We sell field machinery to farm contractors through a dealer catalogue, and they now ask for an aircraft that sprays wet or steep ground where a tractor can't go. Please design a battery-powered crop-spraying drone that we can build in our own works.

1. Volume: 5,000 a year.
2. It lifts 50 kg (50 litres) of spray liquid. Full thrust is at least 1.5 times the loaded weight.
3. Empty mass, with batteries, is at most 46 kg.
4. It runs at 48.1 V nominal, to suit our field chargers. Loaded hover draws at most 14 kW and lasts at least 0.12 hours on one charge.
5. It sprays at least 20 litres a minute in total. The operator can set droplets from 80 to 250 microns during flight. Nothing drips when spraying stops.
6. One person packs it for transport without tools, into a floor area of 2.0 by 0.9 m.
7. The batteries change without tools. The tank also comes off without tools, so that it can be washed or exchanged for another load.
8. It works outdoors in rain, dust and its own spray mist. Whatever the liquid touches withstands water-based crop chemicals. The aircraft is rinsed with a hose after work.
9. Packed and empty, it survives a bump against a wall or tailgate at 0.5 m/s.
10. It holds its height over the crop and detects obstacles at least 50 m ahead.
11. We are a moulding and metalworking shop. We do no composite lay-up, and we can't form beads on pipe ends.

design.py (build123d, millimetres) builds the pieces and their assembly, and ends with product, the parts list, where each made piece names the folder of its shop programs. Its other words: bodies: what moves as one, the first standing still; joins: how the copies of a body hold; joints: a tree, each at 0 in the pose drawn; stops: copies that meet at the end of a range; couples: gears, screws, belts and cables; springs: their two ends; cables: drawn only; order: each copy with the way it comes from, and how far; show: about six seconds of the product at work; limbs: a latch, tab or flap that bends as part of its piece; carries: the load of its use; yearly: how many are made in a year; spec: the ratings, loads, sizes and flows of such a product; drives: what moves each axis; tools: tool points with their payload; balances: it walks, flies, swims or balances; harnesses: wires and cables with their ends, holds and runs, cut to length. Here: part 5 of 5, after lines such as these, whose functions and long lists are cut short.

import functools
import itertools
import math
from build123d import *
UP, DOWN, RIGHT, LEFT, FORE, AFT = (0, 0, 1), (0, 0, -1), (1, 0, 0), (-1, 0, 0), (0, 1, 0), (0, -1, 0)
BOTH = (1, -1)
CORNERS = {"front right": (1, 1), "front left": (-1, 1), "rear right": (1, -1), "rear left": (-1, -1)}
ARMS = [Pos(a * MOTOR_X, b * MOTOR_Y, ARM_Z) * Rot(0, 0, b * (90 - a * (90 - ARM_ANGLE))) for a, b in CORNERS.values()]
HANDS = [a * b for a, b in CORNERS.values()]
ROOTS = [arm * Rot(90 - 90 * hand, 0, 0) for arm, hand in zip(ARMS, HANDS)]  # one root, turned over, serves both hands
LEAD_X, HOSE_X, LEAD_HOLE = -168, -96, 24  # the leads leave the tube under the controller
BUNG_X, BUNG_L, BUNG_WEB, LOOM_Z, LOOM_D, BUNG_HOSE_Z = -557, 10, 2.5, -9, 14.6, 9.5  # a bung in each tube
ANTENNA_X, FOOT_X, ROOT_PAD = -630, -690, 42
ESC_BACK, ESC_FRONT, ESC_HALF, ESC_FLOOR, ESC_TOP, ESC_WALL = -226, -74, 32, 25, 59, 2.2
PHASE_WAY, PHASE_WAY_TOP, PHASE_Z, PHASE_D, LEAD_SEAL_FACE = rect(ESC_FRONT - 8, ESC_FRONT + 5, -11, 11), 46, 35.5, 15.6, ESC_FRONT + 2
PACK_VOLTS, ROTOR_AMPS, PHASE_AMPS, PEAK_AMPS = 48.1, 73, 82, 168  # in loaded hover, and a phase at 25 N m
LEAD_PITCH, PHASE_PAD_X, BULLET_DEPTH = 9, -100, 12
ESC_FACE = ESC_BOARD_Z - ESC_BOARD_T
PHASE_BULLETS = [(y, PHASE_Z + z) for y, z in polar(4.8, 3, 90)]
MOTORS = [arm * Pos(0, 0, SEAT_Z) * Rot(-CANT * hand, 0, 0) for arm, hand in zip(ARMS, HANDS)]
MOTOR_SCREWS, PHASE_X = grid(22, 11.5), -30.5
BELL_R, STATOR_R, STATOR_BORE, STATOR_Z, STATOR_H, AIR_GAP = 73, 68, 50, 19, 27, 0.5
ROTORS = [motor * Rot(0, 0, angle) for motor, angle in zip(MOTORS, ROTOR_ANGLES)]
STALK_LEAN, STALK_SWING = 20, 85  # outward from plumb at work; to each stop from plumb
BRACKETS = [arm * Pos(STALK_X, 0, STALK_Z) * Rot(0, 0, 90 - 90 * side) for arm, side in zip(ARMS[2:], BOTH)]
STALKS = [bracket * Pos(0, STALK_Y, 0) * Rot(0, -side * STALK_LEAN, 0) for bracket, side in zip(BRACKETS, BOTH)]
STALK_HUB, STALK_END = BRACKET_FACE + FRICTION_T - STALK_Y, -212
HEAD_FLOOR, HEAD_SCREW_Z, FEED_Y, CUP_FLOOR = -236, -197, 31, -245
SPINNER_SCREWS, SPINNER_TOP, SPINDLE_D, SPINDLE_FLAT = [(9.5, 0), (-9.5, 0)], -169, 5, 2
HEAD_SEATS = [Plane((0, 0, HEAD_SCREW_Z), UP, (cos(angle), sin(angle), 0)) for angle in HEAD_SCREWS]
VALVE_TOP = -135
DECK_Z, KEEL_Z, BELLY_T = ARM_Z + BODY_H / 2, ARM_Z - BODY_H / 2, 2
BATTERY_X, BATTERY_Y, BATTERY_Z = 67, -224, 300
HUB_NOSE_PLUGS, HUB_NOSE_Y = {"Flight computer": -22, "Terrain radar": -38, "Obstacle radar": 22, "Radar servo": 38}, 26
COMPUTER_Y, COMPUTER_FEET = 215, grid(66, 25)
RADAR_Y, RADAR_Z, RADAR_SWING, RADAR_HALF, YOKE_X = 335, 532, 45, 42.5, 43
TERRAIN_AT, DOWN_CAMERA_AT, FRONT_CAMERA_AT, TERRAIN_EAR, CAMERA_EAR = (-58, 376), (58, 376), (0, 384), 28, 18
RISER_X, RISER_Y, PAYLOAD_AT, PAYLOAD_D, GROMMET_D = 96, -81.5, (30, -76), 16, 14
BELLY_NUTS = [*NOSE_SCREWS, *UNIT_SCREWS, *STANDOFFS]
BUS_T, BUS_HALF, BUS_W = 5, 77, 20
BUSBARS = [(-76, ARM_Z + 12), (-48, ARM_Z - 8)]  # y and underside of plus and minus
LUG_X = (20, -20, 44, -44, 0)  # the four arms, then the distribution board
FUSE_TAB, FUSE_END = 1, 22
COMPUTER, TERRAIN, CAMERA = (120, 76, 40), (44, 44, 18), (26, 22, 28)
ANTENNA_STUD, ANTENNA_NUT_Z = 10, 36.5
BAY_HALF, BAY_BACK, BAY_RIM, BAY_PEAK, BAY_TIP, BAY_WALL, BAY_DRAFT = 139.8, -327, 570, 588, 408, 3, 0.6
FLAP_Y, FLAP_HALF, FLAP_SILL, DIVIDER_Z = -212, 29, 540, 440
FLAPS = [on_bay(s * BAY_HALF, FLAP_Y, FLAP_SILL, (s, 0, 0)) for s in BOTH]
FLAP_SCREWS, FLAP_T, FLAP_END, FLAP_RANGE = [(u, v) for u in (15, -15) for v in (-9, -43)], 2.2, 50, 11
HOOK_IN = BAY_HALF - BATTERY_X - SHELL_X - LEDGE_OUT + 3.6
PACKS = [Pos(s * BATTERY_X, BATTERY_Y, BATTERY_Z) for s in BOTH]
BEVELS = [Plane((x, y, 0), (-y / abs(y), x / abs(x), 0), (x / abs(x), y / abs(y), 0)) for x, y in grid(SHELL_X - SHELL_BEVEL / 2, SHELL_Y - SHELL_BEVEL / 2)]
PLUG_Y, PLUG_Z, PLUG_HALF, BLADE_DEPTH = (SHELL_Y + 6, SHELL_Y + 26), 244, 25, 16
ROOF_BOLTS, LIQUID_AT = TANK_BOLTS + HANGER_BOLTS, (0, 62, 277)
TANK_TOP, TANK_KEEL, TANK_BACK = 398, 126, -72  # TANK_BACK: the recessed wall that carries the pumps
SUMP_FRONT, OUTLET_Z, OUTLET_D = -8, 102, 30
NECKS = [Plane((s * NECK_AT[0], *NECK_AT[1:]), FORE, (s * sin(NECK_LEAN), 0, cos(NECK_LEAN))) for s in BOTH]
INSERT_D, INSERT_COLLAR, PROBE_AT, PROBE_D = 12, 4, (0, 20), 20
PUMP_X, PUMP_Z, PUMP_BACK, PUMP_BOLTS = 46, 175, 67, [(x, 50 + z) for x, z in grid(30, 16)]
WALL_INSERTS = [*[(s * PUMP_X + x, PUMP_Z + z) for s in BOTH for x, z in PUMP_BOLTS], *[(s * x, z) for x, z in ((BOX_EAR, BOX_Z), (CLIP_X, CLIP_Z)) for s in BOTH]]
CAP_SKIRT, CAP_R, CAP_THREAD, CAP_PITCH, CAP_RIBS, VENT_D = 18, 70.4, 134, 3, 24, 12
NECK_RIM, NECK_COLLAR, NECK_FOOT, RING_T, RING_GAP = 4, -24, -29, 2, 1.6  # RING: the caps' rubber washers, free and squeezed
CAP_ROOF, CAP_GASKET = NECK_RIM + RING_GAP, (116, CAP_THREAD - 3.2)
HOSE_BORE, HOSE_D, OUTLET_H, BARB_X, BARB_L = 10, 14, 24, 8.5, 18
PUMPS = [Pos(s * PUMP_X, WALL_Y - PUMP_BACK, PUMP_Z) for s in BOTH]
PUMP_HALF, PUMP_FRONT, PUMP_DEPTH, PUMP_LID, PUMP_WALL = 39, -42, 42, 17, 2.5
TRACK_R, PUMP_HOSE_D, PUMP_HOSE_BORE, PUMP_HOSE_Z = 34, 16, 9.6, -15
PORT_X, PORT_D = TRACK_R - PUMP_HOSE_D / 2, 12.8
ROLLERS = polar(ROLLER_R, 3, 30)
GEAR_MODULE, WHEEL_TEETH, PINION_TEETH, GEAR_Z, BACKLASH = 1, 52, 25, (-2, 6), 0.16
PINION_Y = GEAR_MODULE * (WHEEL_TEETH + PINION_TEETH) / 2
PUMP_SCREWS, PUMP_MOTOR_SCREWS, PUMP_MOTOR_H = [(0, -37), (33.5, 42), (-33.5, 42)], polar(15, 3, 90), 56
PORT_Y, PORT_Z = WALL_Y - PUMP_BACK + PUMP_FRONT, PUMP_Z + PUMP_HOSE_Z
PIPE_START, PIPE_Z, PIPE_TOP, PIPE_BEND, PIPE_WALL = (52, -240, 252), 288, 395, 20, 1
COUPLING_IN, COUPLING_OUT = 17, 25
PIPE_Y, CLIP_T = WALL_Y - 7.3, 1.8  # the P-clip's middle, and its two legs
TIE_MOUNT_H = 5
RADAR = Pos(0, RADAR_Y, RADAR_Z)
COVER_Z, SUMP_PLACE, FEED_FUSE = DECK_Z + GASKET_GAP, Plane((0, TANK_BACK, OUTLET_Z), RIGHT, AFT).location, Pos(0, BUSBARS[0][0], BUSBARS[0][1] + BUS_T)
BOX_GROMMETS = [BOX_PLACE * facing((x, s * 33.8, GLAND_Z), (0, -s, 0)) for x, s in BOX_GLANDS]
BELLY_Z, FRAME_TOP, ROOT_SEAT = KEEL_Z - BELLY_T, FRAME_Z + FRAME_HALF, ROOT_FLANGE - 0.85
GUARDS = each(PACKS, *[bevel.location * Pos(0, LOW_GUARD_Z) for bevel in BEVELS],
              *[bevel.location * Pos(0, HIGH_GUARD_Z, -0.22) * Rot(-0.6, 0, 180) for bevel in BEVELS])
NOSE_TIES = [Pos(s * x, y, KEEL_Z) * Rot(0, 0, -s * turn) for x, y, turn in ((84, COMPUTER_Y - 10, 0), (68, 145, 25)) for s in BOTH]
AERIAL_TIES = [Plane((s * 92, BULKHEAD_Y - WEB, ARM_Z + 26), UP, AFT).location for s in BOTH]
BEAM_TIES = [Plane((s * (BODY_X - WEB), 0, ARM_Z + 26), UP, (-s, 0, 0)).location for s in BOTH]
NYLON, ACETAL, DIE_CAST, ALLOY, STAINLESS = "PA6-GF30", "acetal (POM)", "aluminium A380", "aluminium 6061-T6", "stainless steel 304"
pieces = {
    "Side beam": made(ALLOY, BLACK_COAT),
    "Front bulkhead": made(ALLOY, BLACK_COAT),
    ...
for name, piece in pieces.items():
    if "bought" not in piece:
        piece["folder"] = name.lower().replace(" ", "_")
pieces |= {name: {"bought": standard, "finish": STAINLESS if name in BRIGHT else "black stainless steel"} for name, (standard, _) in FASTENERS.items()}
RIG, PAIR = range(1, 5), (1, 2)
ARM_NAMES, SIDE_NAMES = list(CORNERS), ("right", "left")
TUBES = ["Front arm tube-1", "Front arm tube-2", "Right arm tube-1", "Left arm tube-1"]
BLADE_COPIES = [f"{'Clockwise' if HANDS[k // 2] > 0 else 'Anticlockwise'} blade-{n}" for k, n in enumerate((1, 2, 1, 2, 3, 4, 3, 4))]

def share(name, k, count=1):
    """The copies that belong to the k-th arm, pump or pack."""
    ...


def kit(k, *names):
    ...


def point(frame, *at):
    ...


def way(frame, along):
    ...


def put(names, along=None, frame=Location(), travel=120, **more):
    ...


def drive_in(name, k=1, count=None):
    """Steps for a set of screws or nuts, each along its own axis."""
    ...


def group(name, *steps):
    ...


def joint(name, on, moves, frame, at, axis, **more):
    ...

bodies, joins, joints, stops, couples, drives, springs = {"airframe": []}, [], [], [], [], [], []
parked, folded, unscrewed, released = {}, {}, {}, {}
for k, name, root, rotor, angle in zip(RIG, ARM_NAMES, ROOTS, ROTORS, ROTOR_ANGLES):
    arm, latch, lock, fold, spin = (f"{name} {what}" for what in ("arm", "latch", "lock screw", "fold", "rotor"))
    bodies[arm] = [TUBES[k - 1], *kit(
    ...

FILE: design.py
for k, side, frame, pump, sign in zip(PAIR, SIDE_NAMES, STALKS, PUMPS, BOTH):
    stalk, disc, carrier, pinion = (f"{side} {what}" for what in ("stalk", "atomizer", "pump", "pump motor"))
    bodies[stalk] = kit(k, "Stalk", "Stalk insert", ("Friction washer", 2), "Stalk knob", "Knob bolt", "Atomizer housing", ("Head screw", 4), "Feed cup",
                        ("Head insert", 4), ("Cup screw", 3), "Cup gasket", "Motor gasket", "Atomizer motor", ("Atomizer screw", 2), "Drip valve")
    bodies[disc] = kit(k, "Atomizer spindle", "Atomizer disc", "Disc cover", "Disc screw")
    bodies[pinion] = kit(k, "Pump spindle", "Pump pinion")
    bodies[carrier] = kit(k, "Pump axle", "Pump wheel", "Carrier plate", ("Roller pin", 3), ("Pump bearing inner ring", 2),
                          ("Roller bearing inner ring", 6), ("Roller spacer", 3))
    swing = [STALK_LEAN - STALK_SWING, STALK_LEAN + STALK_SWING]
    joints += [joint(stalk, f"rear {side} arm", stalk, frame, (0, STALK_HUB, 0), (0, sign, 0), range=swing, holds_by=[f"Friction washer-{2 * k}", f"Stalk bracket-{k}"]),
               joint(disc, stalk, disc, frame, (0, 0, HEAD_FLOOR), UP), joint(pinion, "airframe", pinion, pump, (0, PINION_Y, PUMP_LID), UP),
               joint(carrier, "airframe", carrier, pump, (0, 0, PUMP_HOSE_Z), UP)]
    parked[stalk] = swing[1]
    stops += [{"joint": stalk, "at": at, "between": kit(k, "Stalk", "Stalk bracket")} for at in swing]
    for n, (copy, at) in enumerate(zip(share("Pump roller", k, 3), ROLLERS), 1):
        roller, rings = f"{side} pump roller {n}", share("Roller bearing outer ring", 3 * (k - 1) + n, 2)
        bodies[roller] = [copy, *rings]
        joins += [[outer, copy, "press"] for outer in rings]
        joints.append(joint(roller, carrier, roller, pump, (*at, PUMP_HOSE_Z), UP))
    couples.append({"follows": carrier, "drive": pinion, "ratio": -PINION_TEETH / WHEEL_TEETH, "between": kit(k, "Pump wheel", "Pump pinion")})
    drives += [{"joint": disc, "by": kit(k, "Atomizer motor", "Atomizer spindle"), "rated": 0.1, "peak": 0.25, "speed": 6 * 16000},
               {"joint": pinion, "by": kit(k, "Pump motor", "Pump spindle"), "rated": 0.3, "peak": 0.7, "speed": 6 * 2700}]
    joins += [[*kit(k, a, b), how] for a, b, how in (
        ("Stalk insert", "Stalk", "press"), ("Disc screw", "Atomizer spindle", "glue"), ("Hose coupling", "Delivery pipe", "press"),
        ("Disc cover", "Atomizer disc", "weld"), ("Pump spindle", "Pump pinion", "glue"), ("Pump axle", "Pump wheel", "press"),
        ("Pump axle", "Carrier plate", "press"), ("Inlet elbow", "Pump case", "press"), ("Outlet tail", "Pump case", "press"),
        ("Inlet elbow", "Pump hose", "press"), ("Outlet tail", "Pump hose", "press"), ("Pipe clip liner", "Delivery pipe", "clamp"))]
    joins += [[copy, f"{seat}-{k}", "press"] for copy in share("Roller pin", k, 3) for seat in ("Pump wheel", "Carrier plate")]
    joins += [[copy, f"Pump axle-{k}", "press"] for copy in share("Pump bearing inner ring", k, 2)]
    joins += [[f"Hose bush-{k}", TUBES[k + 1], "glue"], *[[copy, f"Pump case-{k}", "press"] for copy in share("Pump dowel", k, 2)]]
    joins += [[copy, f"Atomizer housing-{k}", "press"] for copy in share("Head insert", k, 4)]
    joins += [[f"Strainer-{k}", "Tank-1", "rests"], *[[clip, f"Pump hose-{k}", "clamp"] for clip in share("Pump hose clip", k, 2)]]
    for n, kind, tails in ((0, "suction", ["Sump outlet-1", f"Inlet elbow-{k}"]), (2, "delivery", kit(k, "Outlet tail", "Delivery pipe"))):
        soft = f"{side.title()} {kind} hose-1"
        joins += [*[[tail, soft, "press"] for tail in tails], *[[clip, soft, "clamp"] for clip in share("Hose clip", k + n, 2)]]

limbs, tethers = [], []
for k, side, s, pack, flap, neck in zip(PAIR, SIDE_NAMES, BOTH, PACKS, FLAPS, NECKS):
    battery, catch, cap = (f"{side} {what}" for what in ("battery", "battery catch", "filler cap"))
    bodies[battery] = kit(k, "Battery foot", "Cell stack", "Battery manager", ("Battery shell", 2), "Battery lid", "Battery grip", "Battery rest",
                          ("Corner guard", 8), ("Guard screw", 8), ("Shell screw", 4), ("Grip screw", 2), "Rest screw", "Rest nut",
                          ("Foot insert", 4), ("Lid insert", 8))
    joins += [[copy, f"Battery {seat}-{k}", "press"] for seat, count in (("foot", 4), ("lid", 8)) for copy in share(f"{seat.title()} insert", k, count)]
    bodies[cap] = kit(k, "Filler cap", "Cap gasket", "Cap vent")
    joins.append([*kit(k, "Cap gasket", "Filler cap"), "press"])
    limbs.append({"name": catch, "of": f"Battery catch-{k}", "box": [[-FLAP_HALF, 0, -HOOK_IN - 1], [FLAP_HALF, FLAP_END + 1, FLAP_T + 1]],
                  "at": point(flap.location, 0, 0, FLAP_T / 2), "axis": way(flap.location, RIGHT), "range": [0, FLAP_RANGE]})
    joints += [joint(battery, "airframe", battery, pack, (0, 0, PLUG_Z), UP, type="slide", range=[0, BAY_PEAK - BATTERY_Z + 10], comes_out=True,
                     after={catch: FLAP_RANGE}, holds_by="hand"),
               joint(cap, "airframe", cap, neck.location, (0, 0, 0), UP, type="screw", pitch=CAP_PITCH, range=[0, 360 * 8], comes_out=True)]
    stops += [{"joint": battery, "at": 0, "between": [f"Battery rest-{k}", "Battery bay-1"]}, {"joint": cap, "at": 0, "between": kit(k, "Cap gasket", "Filler neck")}]
    tethers.append({"d": 1.5, "finish": STAINLESS, "through": [["airframe", point(neck.location, -CAP_THREAD / 2 - 1.5, 0, NECK_FOOT + 1.5), AFT],
                                                               ["airframe", point(neck.location, -CAP_R - 8, 0, CAP_ROOF), way(neck.location, UP)],
                                                               [cap, point(neck.location, 0, 0, CAP_ROOF + 8), way(neck.location, DOWN)]]})

bodies["radar"] = ["Obstacle radar-1", "Radar servo shaft-1", "Radar pin-1"]
joints.append(joint("radar scan", "airframe", "radar", RADAR, (0, 0, 0), RIGHT, range=[-RADAR_SWING, RADAR_SWING]))
drives.append({"joint": "radar scan", "by": ["Radar servo-1", "Radar servo shaft-1"], "rated": 0.3, "peak": 0.8, "speed": 300})
joins.append(["Radar servo shaft-1", "Obstacle radar-1", "glue"])  # retaining compound on the flatted shaft
joins += [[copy, "Belly plate-1", "press"] for copy in share("Belly nut", 1, len(BELLY_NUTS))]
joins += [[copy, "Tank-1", "weld"] for copy in kit(1, "Sump neck", ("Filler neck", 2), ("Wall insert", len(WALL_INSERTS)), ("Roof insert", len(ROOF_BOLTS)))]
joins += [[f"Tie mount-{n}", seat, "glue"] for n, seat in enumerate(["Belly plate-1"] * 4 + ["Front bulkhead-1"] * 2 + share("Side beam", 1, 2), 1)]
joins += [["Level probe-1", "Probe seal-1", "press"], ["Nose gasket-1", "Front bulkhead-1", "glue"], ["Camera window-1", "Nose cover-1", "glue"]]


def motor_steps(k):
    at = MOTORS[k - 1]
    lower, upper = (kit(n, "Motor bearing outer ring", "Motor bearing inner ring") for n in (2 * k - 1, 2 * k))
    return [group(f"bell {k}", put(f"Motor bell-{k}"), put(f"Magnet ring-{k}", DOWN, at), put(f"Motor shaft-{k}", DOWN, at)),
            group(f"motor {k}", put(f"Motor base-{k}"), *[put(names, DOWN, at) for names in (upper, f"Outer spacer-{k}", f"Inner spacer-{k}", lower)],
                  put(f"Stator-{k}", UP, at), put(f"@bell {k}", UP, at), put(f"Retainer washer-{k}", DOWN, at), *drive_in("Retainer screw", k, 1),
                  put(f"Motor seat-{k}", DOWN, at), put(f"Lead bush-{k}", DOWN, at), *drive_in("Motor screw", k, 4))]


def stalk_steps(k):
    at = STALKS[k - 1]
    return [group(f"disc {k}", put(f"Atomizer disc-{k}"), put(f"Disc cover-{k}", UP, at)),
            group(f"stalk {k}", put(f"Atomizer housing-{k}"), *[put(name, tuple(seat.z_dir), at, 10) for name, seat in zip(share("Head insert", k, 4), HEAD_SEATS)],
                  put(f"Motor gasket-{k}", UP, at), put(kit(k, "Atomizer motor", "Atomizer spindle"), UP, at), *drive_in("Atomizer screw", k, 2),
                  put(f"Cup gasket-{k}", DOWN, at), put(f"Feed cup-{k}", DOWN, at), *drive_in("Cup screw", k, 3),
                  put(f"@disc {k}", DOWN, at), *drive_in("Disc screw", k, 1), put(f"Stalk-{k}", UP, at),
                  *drive_in("Head screw", k, 4), put(f"Drip valve-{k}", UP, at, 300), put(f"Stalk insert-{k}", AFT, at))]

def arm_steps(k):
    at, root, n = ARMS[k - 1], ROOTS[k - 1], k - 2
    underside = [*drive_in("Lug screw", k, 2), *drive_in("Lug nut", k, 2)] if k < 3 else [
        put(f"Hose bush-{n}", FORE, BRACKETS[n - 1]), put(f"Stalk bracket-{n}", DOWN, at), *drive_in("Bracket screw", n, 2), *drive_in("Lug nut", k, 2),
        *[put(name, FORE, STALKS[n - 1]) for name in (f"Friction washer-{2 * n - 1}", f"@stalk {n}")],
        *[put(name, AFT, STALKS[n - 1]) for name in (f"Friction washer-{2 * n}", f"Stalk knob-{n}")], *drive_in("Knob bolt", n, 1)]
    return [*motor_steps(k), *(stalk_steps(n) if k > 2 else []),
            group(f"board {k}", put(f"Controller board-{k}"), put(kit(k, "Power socket", "Motor socket"), DOWN)),
            group(f"controller {k}", put(f"Controller case-{k}"), put(f"Lamp lens-{k}", UP), put(f"Thermal pad-{k}", DOWN), put(f"@board {k}", DOWN),
                  *drive_in("Controller screw", k, 4)),
            group(f"arm {k}", put(TUBES[k - 1]), put(f"Tube bung-{k}", LEFT, at, 90), put(f"Arm socket-{k}", LEFT, at), *drive_in("Spigot screw", k, 2),
                  *[put(bush, along, root) for bush, along in zip(share("Fold bush", k, 2), (UP, DOWN))],
                  put(f"Controller tray-{k}", UP), put(f"Controller strap-{k}", DOWN), *drive_in("Strap screw", k, 2),
                  put(f"Controller gasket-{k}", UP), put(f"Lead seal-{k}", UP), put(f"Tube plug-{k}", RIGHT, at),
                  put(f"Left mount half-{k}", FORE, at), put(f"Right mount half-{k}", AFT, at), *drive_in("Mount bolt", k, 2), *drive_in("Mount nut", k, 2),
                  put(f"@motor {k}", UP), put(share("Seat washer", 2 * k - 1, 2), FORE, at), put(share("Seat washer", 2 * k, 2), AFT, at),
                  *drive_in("Seat screw", k, 4), put(f"Bumper-{k}", RIGHT, at), *drive_in("Bumper screw", k, 4), *underside),
            put(f"@arm {k}", RIGHT, at), put(f"Fold pin-{k}", UP), *drive_in("Fold nut", k, 1),
            put(f"Latch spring-{k}", AFT, root, 40), put(f"Arm latch-{k}", AFT, root, 40), put(f"Latch pin-{k}", UP),
            put(f"Lock screw-{k}", RIGHT, root, 25), put(f"Latch guard-{k}", AFT, root, 40)]


def propeller_steps(k):
    at, washers = ROTORS[k - 1], share("Blade washer", k, 4)
    layers = (f"Hub spacer-{k}", washers[::2], BLADE_COPIES[2 * k - 2:2 * k], washers[1::2], f"Upper clamp plate-{k}",
              share("Blade spring", k, 2), share("Blade bolt", k, 2))
    return [group(f"propeller {k}", put(f"Lower clamp plate-{k}"), *[put(names, UP, at) for names in layers], *drive_in("Blade nut", k, 2)),
            put(f"@propeller {k}", UP, at), *drive_in("Hub screw", k, 4), *drive_in("Crown screw", k, 1)]


def roller_group(n):
    lower, upper = (kit(m, "Roller bearing outer ring", "Roller bearing inner ring") for m in (2 * n - 1, 2 * n))
    return group(f"roller {n}", put(f"Pump roller-{n}"), put(lower, DOWN), put(f"Roller spacer-{n}", UP), put(upper, UP))


def pump_steps(k):
    lower, upper = (kit(n, "Pump bearing outer ring", "Pump bearing inner ring") for n in (2 * k - 1, 2 * k))
    rollers = range(3 * k - 2, 3 * k + 1)
    return [*map(roller_group, rollers),
            group(f"pump head {k}", put(f"Pump cover-{k}"), put(kit(k, "Pump motor", "Pump spindle"), UP),
                  *drive_in("Pump motor screw", k, 3), put(f"Pump pinion-{k}", DOWN)),
            group(f"pump rotor {k}", put(f"Carrier plate-{k}"), *[put(names, UP) for names in (
                f"Pump axle-{k}", share("Roller pin", k, 3), *[f"@roller {n}" for n in rollers], f"Pump wheel-{k}", upper)], put(lower, DOWN)),
            group(f"pump {k}", put(f"Pump case-{k}"), put(share("Pump dowel", k, 2), UP), put(f"@pump rotor {k}", UP), put(f"Pump hose-{k}", in_place="wound"),
                  put(kit(k, "Inlet elbow", "Outlet tail"), AFT), put(share("Pump hose clip", k, 2), in_place="opened"),
                  put(f"@pump head {k}", UP), *drive_in("Pump screw", k, 3)),
            put(f"@pump {k}", AFT), *drive_in("Pump bolt", k, 4),
            group(f"riser {k}", put(f"Delivery pipe-{k}"), put(kit(k, "Pipe clip", "Pipe clip liner"), UP, travel=150), put(f"Hose coupling-{k}", UP)),
            put(f"@riser {k}", AFT), *drive_in("Clip screw", k, 1)]


def filler_steps(k):
    at = NECKS[k - 1].location
    return [group(f"cap {k}", put(f"Filler cap-{k}"), put(f"Cap gasket-{k}", DOWN, at), put(f"Cap vent-{k}", UP, at)),
            *[put(name, UP, at) for name in (*kit(k, "Filler neck", "Strainer"), f"@cap {k}")]]


def battery_steps(k):
    guards = zip(share("Corner guard", k, 8), GUARDS[8 * k - 8:])
    foot, lid = ([put(share(name, 4 * k - 3 + n, count), UP, bevel.location, 10) for n, bevel in enumerate(BEVELS)]
                 for name, count in (("Foot insert", 1), ("Lid insert", 2)))
    return [group(f"battery lid {k}", put(f"Battery lid-{k}"), *lid, put(f"Battery rest-{k}", AFT), *drive_in("Rest screw", k, 1), *drive_in("Rest nut", k, 1)),
            group(f"battery {k}", put(f"Battery foot-{k}"), *foot, put(f"Cell stack-{k}", UP), put(f"Battery shell-{2 * k - 1}", AFT), put(f"Battery shell-{2 * k}", FORE),
                  put(f"Battery manager-{k}", UP), put(f"@battery lid {k}", UP), *drive_in("Shell screw", k, 4), *[put(name, UP, at) for name, at in guards],
                  *drive_in("Guard screw", k, 8), put(f"Battery grip-{k}", UP), *drive_in("Grip screw", k, 2)),
            put(f"@battery {k}", UP, travel=330)]


order = [
    put("Tank-1"), put(share("Wall insert", 1, len(WALL_INSERTS)), AFT), put(share("Roof insert", 1, len(ROOF_BOLTS)), UP),
    *[put(f"Sump {piece}-1", AFT) for piece in ("neck", "filter", "outlet", "cap")],
    put("Probe seal-1", UP), put("Level probe-1", UP, travel=300),
    *filler_steps(1), *filler_steps(2),
    *pump_steps(1), *pump_steps(2),
    *[put(f"{side} {kind} hose-1", in_place="threaded") for side in ("Right", "Left") for kind in ("suction", "delivery")],  # bent and pushed on
    put(share("Hose clip", 1, 8), in_place="opened"),
    put("Junction box-1", AFT), *drive_in("Box bolt"), *[put(f"Box grommet-{n}", DOWN, at, 15) for n, at in enumerate(BOX_GROMMETS, 1)],
    put("Spray board-1", AFT), *drive_in("Spray board screw"),
    group("cradle", put("Cross tube-1"), put("Tank saddle-1", UP), put("Clamp tee-1", RIGHT), put("Clamp tee-2", LEFT)),
    put("@cradle", DOWN, travel=60), group("lower frame", put("Frame half-1"), *drive_in("Frame bolt")), put("@lower frame", UP),
    *[put(f"{side.title()} leg-1", path=[[0, 0, 70], [s * 300, 0, 0]], aside={f"Clamp tee-{k}": [-s * 18, 0, 0]}) for k, s, side in zip(PAIR, BOTH, SIDE_NAMES)],
    *drive_in("Cross screw"), *drive_in("Cross nut"),
    put("Clamp cap-1", RIGHT), put("Clamp cap-2", LEFT), *drive_in("Clamp screw"), *drive_in("Clamp nut"),
    put("Frame half-2", UP), *drive_in("Frame nut"), put(share("Hook plate", 1, 2), UP), *drive_in("Tank bolt"), *drive_in("Hanger bolt"),
    group("fuselage", put("Belly plate-1"), put(kit(1, ("Belly nut", len(BELLY_NUTS)), ("Belly grommet", 2), "Payload socket"), DOWN),
          put(kit(1, "Payload socket nut", "Front bulkhead", "Rear bulkhead"), UP),
          put(share("Side beam", 1, 2), UP), *drive_in("Belly screw"), *[put(f"Arm root-{k}", (s, 0, 0)) for k, (s, _) in zip(RIG, CORNERS.values())],
          *drive_in("Root screw"), *drive_in("Tie screw"), put(share("Locating foot", 1, 4), DOWN), *drive_in("Foot screw"),
          *[put(f"Toggle post-{k}", (s, 0, 0)) for k, s in zip(PAIR, BOTH)], *drive_in("Post screw"),
          put("Battery bay-1", AFT), *drive_in("Bay screw"), put(share("Battery socket", 1, 2), path=[[0, -80, 0], [0, 0, 150]]), *drive_in("Socket screw"),
          put(share("Busbar", 1, 2), UP), *drive_in("Busbar screw"), put("Feed fuse-1", UP), *drive_in("Terminal screw"),
          put("Nose gasket-1", path=[[0, 5, 0], [0, 0, 150]]), put(share("Tie mount", 1, 4), UP), put(share("Tie mount", 3, 2), AFT, travel=30), put("Tie mount-7", LEFT, travel=30),
          put("Tie mount-8", RIGHT, travel=30), put(share("Standoff", 1, 4), UP), put("Distribution board-1", UP), *drive_in("Board screw"),
          put(kit(1, "Flight computer", "Terrain radar", "Downward camera", "Forward camera", "Radar yoke"), UP), *drive_in("Unit screw"),
          put("Obstacle radar-1", UP), put("Radar pin-1", LEFT), put(["Radar servo-1", "Radar servo shaft-1"], RIGHT), *drive_in("Servo screw"),
          put(kit(1, ("Positioning antenna", 2), ("Radio antenna", 2)), UP),
          *[put(f"Antenna nut-{k}", path=[[0, 0, -12], way(arm, (100, 0, 0))]) for k, arm in zip(RIG, ARMS)]),
    put("@fuselage", UP, travel=200),
    *[put(kit(k, "Toggle base", "Toggle lever", "Toggle bail"), path=[[0, 0, -12], [s * 25, 0, 0]]) for k, s in zip(PAIR, BOTH)],
    *drive_in("Toggle screw"),
    *[step for k in RIG for step in arm_steps(k)],
    *[step for k in RIG for step in (put(f"@controller {k}", UP), *drive_in("Case screw", k, 4))],
    *[put(name, path=[[0, -8, 0], [0, -120, -10]]) for name in ("Junction gasket-1", "Junction lid-1")], *drive_in("Box screw"),
    put("Nose cover-1", path=[[0, 2, 0], [0, 0, 150]]), *drive_in("Nose roof screw"), *drive_in("Nose screw"), put("Camera window-1", FORE),
    put("Cover gasket-1", UP), put("Top cover-1", UP), *drive_in("Cover screw"),
    put(share("Handle", 1, 2), UP), *drive_in("Handle screw"), put(share("Rating plate", 1, 2), AFT), *drive_in("Plate screw"), *drive_in("Plate nut"),
    *[put(f"Battery catch-{k}", path=[[s * 15, 0, 0], [0, 0, 150]]) for k, s in zip(PAIR, BOTH)], *drive_in("Catch screw"), *drive_in("Catch nut"),
    *[step for k in RIG for step in propeller_steps(k)], *battery_steps(1), *battery_steps(2),
]

# ---------------------------------------------------------------- Wiring and hoses
# own fuse, precharge and power switch, which cuts every drive; sockets, insulated busbars.
#   Rotor motors: the controller board on each arm, fed by an AWG6 pair (73 A) and commanded by a twisted CAN pair; three AWG6 motor leads; all on bullets.
#   Atomizer motors: built-in drivers, fed and pulsed by the rear controller boards through a 3.15 A fuse.
#   Distribution board: an AWG16 pair behind a 15 A fuse on the plus bar.
# PAYLOAD 48.1 V, 4.3 A: the spray module, on a 6.3 A fuse and a CAN bus of its own, through the M12 cable.
#   Pump motors: built-in drivers, fed through 3 A fuses, run in opposite senses and counted by the spray board.
# +12V, twice 3 A: two converters behind 2 A fuses. One feeds both radars and the radar's servo; both feed the flight computer through diodes.
# +5V, 0.5 A: the spray board's converter for the level probe; the flight computer's for both cameras.
def terminal(on, by, frame, at, out, **more):
    return {"on": on, "by": by, "at": point(frame, *at), "out": way(frame, out)} | more


def plug(board, ref, **more):
    return {"board": board, "ref": ref} | more


def led(frame, *points):
    return [point(frame, *at) for at in points]


def pin_to_pin(a, b, size, cores):
    return [[net, f"{a}.{n}", f"{b}.{n}", f"{size} silicone {colour}", amps] for n, (net, colour, amps) in enumerate(cores, 1)]


def link(name, after, a, b, length, points, cover=None, **content):
    """A harness of one run."""
    run = {"via": ["a", length, *points, "b"]} | ({"cover": cover} if cover else {})
    return {"name": name, "after": after, "ends": {"a": a, "b": b}, "runs": [run]} | content


def ready_made(kind, d, **more):
    return [{"kind": kind, "d": d, "from": "a", "to": "b"} | more]


def tied(n, rise):
    mount = (NOSE_TIES + AERIAL_TIES + BEAM_TIES)[n - 1]
    return {"tie": f"Tie mount-{n}", "at": point(mount, 0, 0, TIE_MOUNT_H + rise), "along": way(mount, FORE)}


def bus(rail, amps, can="CAN"):
    return [(rail, "red", amps), ("GND", "black", amps), (f"{can}H", "yellow", 0.05), (f"{can}L", "green", 0.05)]


WORLD, HUB, SPRAY = Location(), "Distribution board-1", "Spray board-1"
BULLET = {"amps": 120, "mm2": 16}
harnesses = []
for k, name, (a, b), arm, root, motor in zip(RIG, ARM_NAMES, CORNERS.values(), ARMS, ROOTS, MOTORS):
    board, x, mouth = f"Controller board-{k}", LUG_X[k - 1], PHASE_PAD_X + BULLET_DEPTH / 2
    lugs = {pole: terminal(f"Terminal screw-{k + n * len(LUG_X)}", "ring M5", WORLD, (x, y, z + BUS_T), FORE, row=UP)
            for n, (pole, (y, z)) in enumerate(zip(("plus", "minus"), BUSBARS))}
    fork, heading = ((a * 30, 22, 545), (a * 0.5, 0.87, 0)) if b > 0 else ((a * 78, 2, 528), (a, 0, 0))
    plus, minus, hub, trunk = (92, 69, 70, 455) if b > 0 else (81, 57, 65, 385)
    bight = [(a * 60, 62, 550), (a * 95, 40, 540), (a * 120, 35, 525)] if b > 0 else [(a * 105, 5, 505), (a * 125, -20, 495)]
    harnesses += [
        {"name": f"{name.capitalize()} arm", "after": f"Latch pin-{k}",
         "ends": lugs | {"hub": plug(HUB, f"J{k + 2}", keyed="any of the four serves"), "can": plug(board, "J3"),
                         "power": terminal(f"Power socket-{k}", "bullet", arm, (LEAD_X, 0, ESC_FACE - BULLET_DEPTH), DOWN, row=way(arm, FORE), pitch=LEAD_PITCH, **BULLET)},
         "holds": {"inner": {"at": fork, "along": heading}, "outer": {"at": point(arm, LEAD_X - 45, 0, -10), "along": way(arm, RIGHT)},
                   "anchor": {"by": f"Tube bung-{k}", "at": point(arm, BUNG_X + BUNG_L / 2, 0, LOOM_Z), "along": way(arm, RIGHT)}},
         "runs": [["plus", plus, "inner"], ["minus", minus, "inner"], {"via": ["hub", hub, "inner"], "cover": "twisted"},
                  {"via": ["inner", trunk, *bight, *led(root, (-730, 0, -5), (-670, 0, -20), (-615, 0, -10)), "anchor"], "cover": "braid"},
                  {"via": ["anchor", 370, "outer"], "cover": "braid"},
                  ["outer", 68, "power"], {"via": ["outer", 86, *led(arm, (LEAD_X - 7, 0, 22)), "can"], "cover": "twisted"}],
         "wires": [["VBAT", "plus.1", "power.1", "AWG6 silicone red", ROTOR_AMPS], ["GND", "minus.1", "power.2", "AWG6 silicone black", ROTOR_AMPS],
                   *pin_to_pin("hub", "can", "AWG24", bus("VBAT", 0)[2:])]},
        link(f"{name.capitalize()} motor", f"Latch pin-{k}", terminal(f"Stator-{k}", "lead", motor, (PHASE_X - 0.5, 0, STATOR_Z + STATOR_H), DOWN),
             terminal(f"Motor socket-{k}", "bullet", arm, (mouth, 0, PHASE_Z), RIGHT, **BULLET,
                      pins={str(n): point(arm, mouth, y, z) for n, (y, z) in enumerate(PHASE_BULLETS, 1)}),
             120, [*led(motor, (PHASE_X - 0.5, 0, -3)), *led(arm, (-55, 0, PHASE_Z), (ESC_FRONT, 0, PHASE_Z))],
             wires=pin_to_pin("a", "b", "AWG6", [(net, "black", PHASE_AMPS) for net in "UVW"]))]

for k, side, s, arm, stalk, pump in zip(PAIR, SIDE_NAMES, BOTH, ARMS[2:], STALKS, PUMPS):
    harnesses += [
        link(f"{side.title()} atomizer", f"Latch pin-{k + 2}", plug(f"Controller board-{k + 2}", "J4", fitted_in_place=True),
             terminal(f"Atomizer motor-{k}", "lead", stalk, (0, 0, SPINNER_TOP), UP), 445,
             [*led(arm, (LEAD_X - 3, 7, 22), (-145, s * 6, -8), (HOSE_X, s * 22, -6), (-70, s * 50, -35)), *led(stalk, (0, 32, 2), (0, 16, -4), (0, 0, -30))], "sleeve",
             wires=pin_to_pin("a", "b", "AWG24", [("AUX", "red", 1.7), ("GND", "black", 1.7), ("AUX_PWM", "white", 0.01)])),
        link(f"{side.title()} spray hose", f"Latch pin-{k + 2}", terminal(f"Hose coupling-{k}", "fitting", WORLD, (s * RISER_X, PIPE_Y, PIPE_TOP + COUPLING_OUT), UP),
             terminal(f"Drip valve-{k}", "fitting", stalk, (0, FEED_Y, VALVE_TOP), UP), 1127,
             [(s * RISER_X, RISER_Y, KEEL_Z), (s * 90, -50, 520), (s * 115, -35, 545),
              *led(arm, (-740, 0, 10), (-615, 0, 8), (BUNG_X, 0, BUNG_HOSE_Z), (-300, -s * 8, 8), (LEAD_X, -s * 13, 2), (HOSE_X, s * 21, 3), (-55, s * 52, -12)), *led(stalk, (0, 28, 0))],
             cables=ready_made("black PU hose 10x7", HOSE_BORE)),
        link(f"{side.title()} pump", "Spray board screw-1", plug(SPRAY, f"J{k + 1}", fitted_in_place=True, keyed="each reaches only its own"),
             terminal(f"Pump motor-{k}", "lead", pump, (0, PINION_Y, PUMP_LID + PUMP_MOTOR_H + 24), UP), 90, led(BOX_GROMMETS[k - 1], (0, 0, 0)), "sleeve",
             wires=pin_to_pin("a", "b", "AWG22", [(f"PUMP{k}", "red", 2.1), ("GND", "black", 2.1), (f"SPEED{k}", "white", 0.01), (f"TACHO{k}", "blue", 0.01),
                                                  (f"DIR{k}", "yellow", 0.01)]))]

COMPUTER_BACK, COMPUTER_FRONT = (COMPUTER_Y - s * COMPUTER[1] / 2 for s in BOTH)
NOSE_UNITS = {  # its end, amps, length, and the way there from the tie beside the computer
    "Flight computer": (terminal("Flight computer-1", "JST PH 6", WORLD, (-45, COMPUTER_FRONT, KEEL_Z + 30), FORE, row=RIGHT), 1.3, 112, (-74, 265, 493)),
    "Terrain radar": (terminal("Terrain radar-1", "lead", WORLD, (*TERRAIN_AT, KEEL_Z + TERRAIN[2]), UP), 0.15, 192, (-72, 320, 505)),
    "Obstacle radar": (terminal("Obstacle radar-1", "lead", RADAR, (20, -9, 0), AFT), 0.5, 172, (66, 268, 512)),
    "Radar servo": (terminal("Radar servo-1", "lead", RADAR, (60, -8, -12), AFT), 0.25, 138, (76, 270, 500))}
for k, side, s in zip(PAIR, SIDE_NAMES, BOTH):
    nose, aerials = ({"name": f"{side.title()} {what}", "after": "Antenna nut-4", "ends": {}, "runs": [], "wires": [], "cables": [], "holds": holds}
                     for what, holds in (("nose", {"tie": tied(k, 2.6), "entry": tied(k + 2, 2.6)}),
                                         ("antennas", {"tie": tied(k + 4, 1.8), "beam": tied(k + 6, 1)})))
    nose["runs"].append(["entry", 64, "tie"])
    for n, (name, x) in enumerate(HUB_NOSE_PLUGS.items(), 7):
        if x * s > 0:
            end, amps, length, past = NOSE_UNITS[name]
            nose["ends"] |= {f"hub{n}": plug(HUB, f"J{n}", keyed="any of the four serves"), f"unit{n}": end}
            nose["runs"] += [{"via": via, "cover": "twisted"} for via in ([f"hub{n}", 130, (s * 45, 98, 508), "entry"], ["tie", length, past, f"unit{n}"])]
            nose["wires"] += pin_to_pin(f"hub{n}", f"unit{n}", "AWG24", bus("+12V", amps) if n > 7 else bus("COMPUTER", amps) + bus("", 0, "CAN2")[2:])
    for name, arm, x, past in (("Positioning", ARMS[k - 1], 32, []), ("Radio", ARMS[k + 1], 16, ["beam", 116])):
        aerials["ends"] |= {name: terminal(f"{name} antenna-{k}", "SMA", arm, (ANTENNA_X, 0, ROOT_PAD - ANTENNA_STUD), DOWN),
                            f"{name} port": terminal("Flight computer-1", "SMA", WORLD, (s * x, COMPUTER_BACK, KEEL_Z + 32), AFT, keyed="coloured sleeve")}
        aerials["runs"] += [[name, 200, *led(arm, (-655, 0, 6), (-745, 0, 18)), *past, (s * 122, 74, 546), "tie"], ["tie", 146 - x // 2, (s * 48, 100, 535), f"{name} port"]]
        aerials["cables"].append({"kind": "RG178 coax", "d": 1.8, "from": name, "to": f"{name} port"})
    harnesses += [nose, aerials]

CAMERA_PORTS = [terminal("Flight computer-1", "JST GH 4", WORLD, (x, COMPUTER_FRONT, KEEL_Z + z), FORE, row=RIGHT, keyed="either serves") for x, z in ((15, 12), (5, 26))]
harnesses += [
    link("Forward camera", "Radio antenna-1", CAMERA_PORTS[0], terminal("Forward camera-1", "lead", Pos(*FRONT_CAMERA_AT, KEEL_Z), (5, -CAMERA[1] / 2, 12), AFT), 125, [],
         cables=ready_made("USB cable", 3, amps=0.2)),
    link("Downward camera", "Radio antenna-1", CAMERA_PORTS[1], terminal("Downward camera-1", "lead", Pos(*DOWN_CAMERA_AT, KEEL_Z), (-8, -CAMERA[1] / 2, 20), AFT), 125, [(32, RADAR_Y, KEEL_Z + 20)],
         cables=ready_made("USB cable", 3, amps=0.2)),
    {"name": "Avionics supply", "after": "Radio antenna-1", "runs": [["plus", 90, "hub"], ["minus", 57, "hub"]],
     "ends": {"hub": plug(HUB, "J1"), "plus": terminal("Feed fuse-1", "lead", FEED_FUSE, (0, FUSE_END, 4.5), FORE),
              "minus": terminal(f"Terminal screw-{2 * len(LUG_X)}", "ring M5", WORLD, (0, BUSBARS[1][0], BUSBARS[1][1] + BUS_T), FORE, row=UP)},
     "wires": [["VBAT", "plus.1", "hub.2", "AWG16 silicone red", 5], ["GND", "minus.1", "hub.1", "AWG16 silicone black", 5]]},
    link("Payload socket", "Radio antenna-1", plug(HUB, "J2"), terminal("Payload socket-1", "lead", WORLD, (*PAYLOAD_AT, BELLY_Z + 10), UP), 115, [(26, -12, 508), (28, -50, 497)],
         "twisted", wires=[[net, f"a.{pin}", f"b.{n}", f"AWG24 silicone {colour}", amps]
                           for n, ((net, colour, amps), pins) in enumerate(zip(bus("PAYLOAD", 2.15, "CAN2"), ((1, 2), (4, 5), (3,), (6,))), 1) for pin in pins]),
    link("Spray module", "@fuselage", plug(SPRAY, "J1", fitted_in_place=True),
         terminal("Payload socket-1", "M12 power 4", WORLD, (*PAYLOAD_AT, BELLY_Z - 12), DOWN, exit=[-0.87, -0.5, 0]), 115, led(BOX_GROMMETS[2], (0, 0, 0)), "sleeve",
         wires=pin_to_pin("a", "b", "AWG20", bus("VBAT", 4.3))),
    link("Level probe", "Spray board screw-1", plug(SPRAY, "J4", fitted_in_place=True), terminal("Level probe-1", "lead", Pos(*PROBE_AT, TANK_TOP), (0, -17, 7), AFT), 150,
         [*led(BOX_GROMMETS[3], (0, 0, 0)), (18, -75, 405)], "sleeve",
         wires=pin_to_pin("a", "b", "AWG26", [("+5V", "red", 0.01), ("GND", "black", 0.01), ("LEVEL", "white", 0.01)]))]


def at_work(turns, scan):
    spraying = {f"{side} {what}": 360 * turns * speed for side, s in zip(SIDE_NAMES, BOTH) for what, speed in (("atomizer", 2), ("pump motor", s))}
    return {f"{name} rotor": -360 * turns * hand for name, hand in zip(ARM_NAMES, HANDS)} | spraying | {"radar scan": scan}


flows = [{"of": "water", "bar": bar, "in": start, "out": end, "bore": bore} for s, stalk in zip(BOTH, STALKS) for bar, bore, start, end in (
    (0, 6, (0, TANK_BACK + 20, OUTLET_Z), (s * (PUMP_X - PORT_X), PORT_Y, PORT_Z)),
    (1, 6, (s * (PUMP_X + PORT_X), PORT_Y, PORT_Z), (s * RISER_X, PIPE_Y, PIPE_TOP + COUPLING_OUT - 3)),
    (0, 3, point(stalk, 0, FEED_Y, VALVE_TOP - 3), point(stalk, 0, 7, CUP_FLOOR - 4)))]

product = {
    "name": "Crop-spraying quadcopter",
    "yearly": 5000,
    "pieces": pieces,
    "bodies": bodies, "joins": joins, "joints": joints, "stops": stops, "couples": couples, "springs": springs, "limbs": limbs,
    "drives": drives, "cables": tethers,
    "balances": True,
    "tools": [{"on": "Tank-1", "at": LIQUID_AT, "payload_kg": 50}],
    "carries": [{"on": ["Tank-1"], "newtons": 490}],
    "order": order, "harnesses": harnesses,
    "show": [{"move": at_work(3, RADAR_SWING), "seconds": 1.5, "steady": True},
             {"move": at_work(6, -RADAR_SWING), "seconds": 1.5, "steady": True},
             {"move": {name: at_work(7, 0).get(name, 0) + value for name, value in parked.items()} | {"radar scan": 0}, "seconds": 1.5},
             {"move": unscrewed, "seconds": 0.4}, {"move": released, "seconds": 0.3},
             {"move": folded, "seconds": 1.4}],
    "spec": {"grams": 46000, "volts": 48.1, "watts": 14000, "run_hours": 0.12, "flows": flows},
}
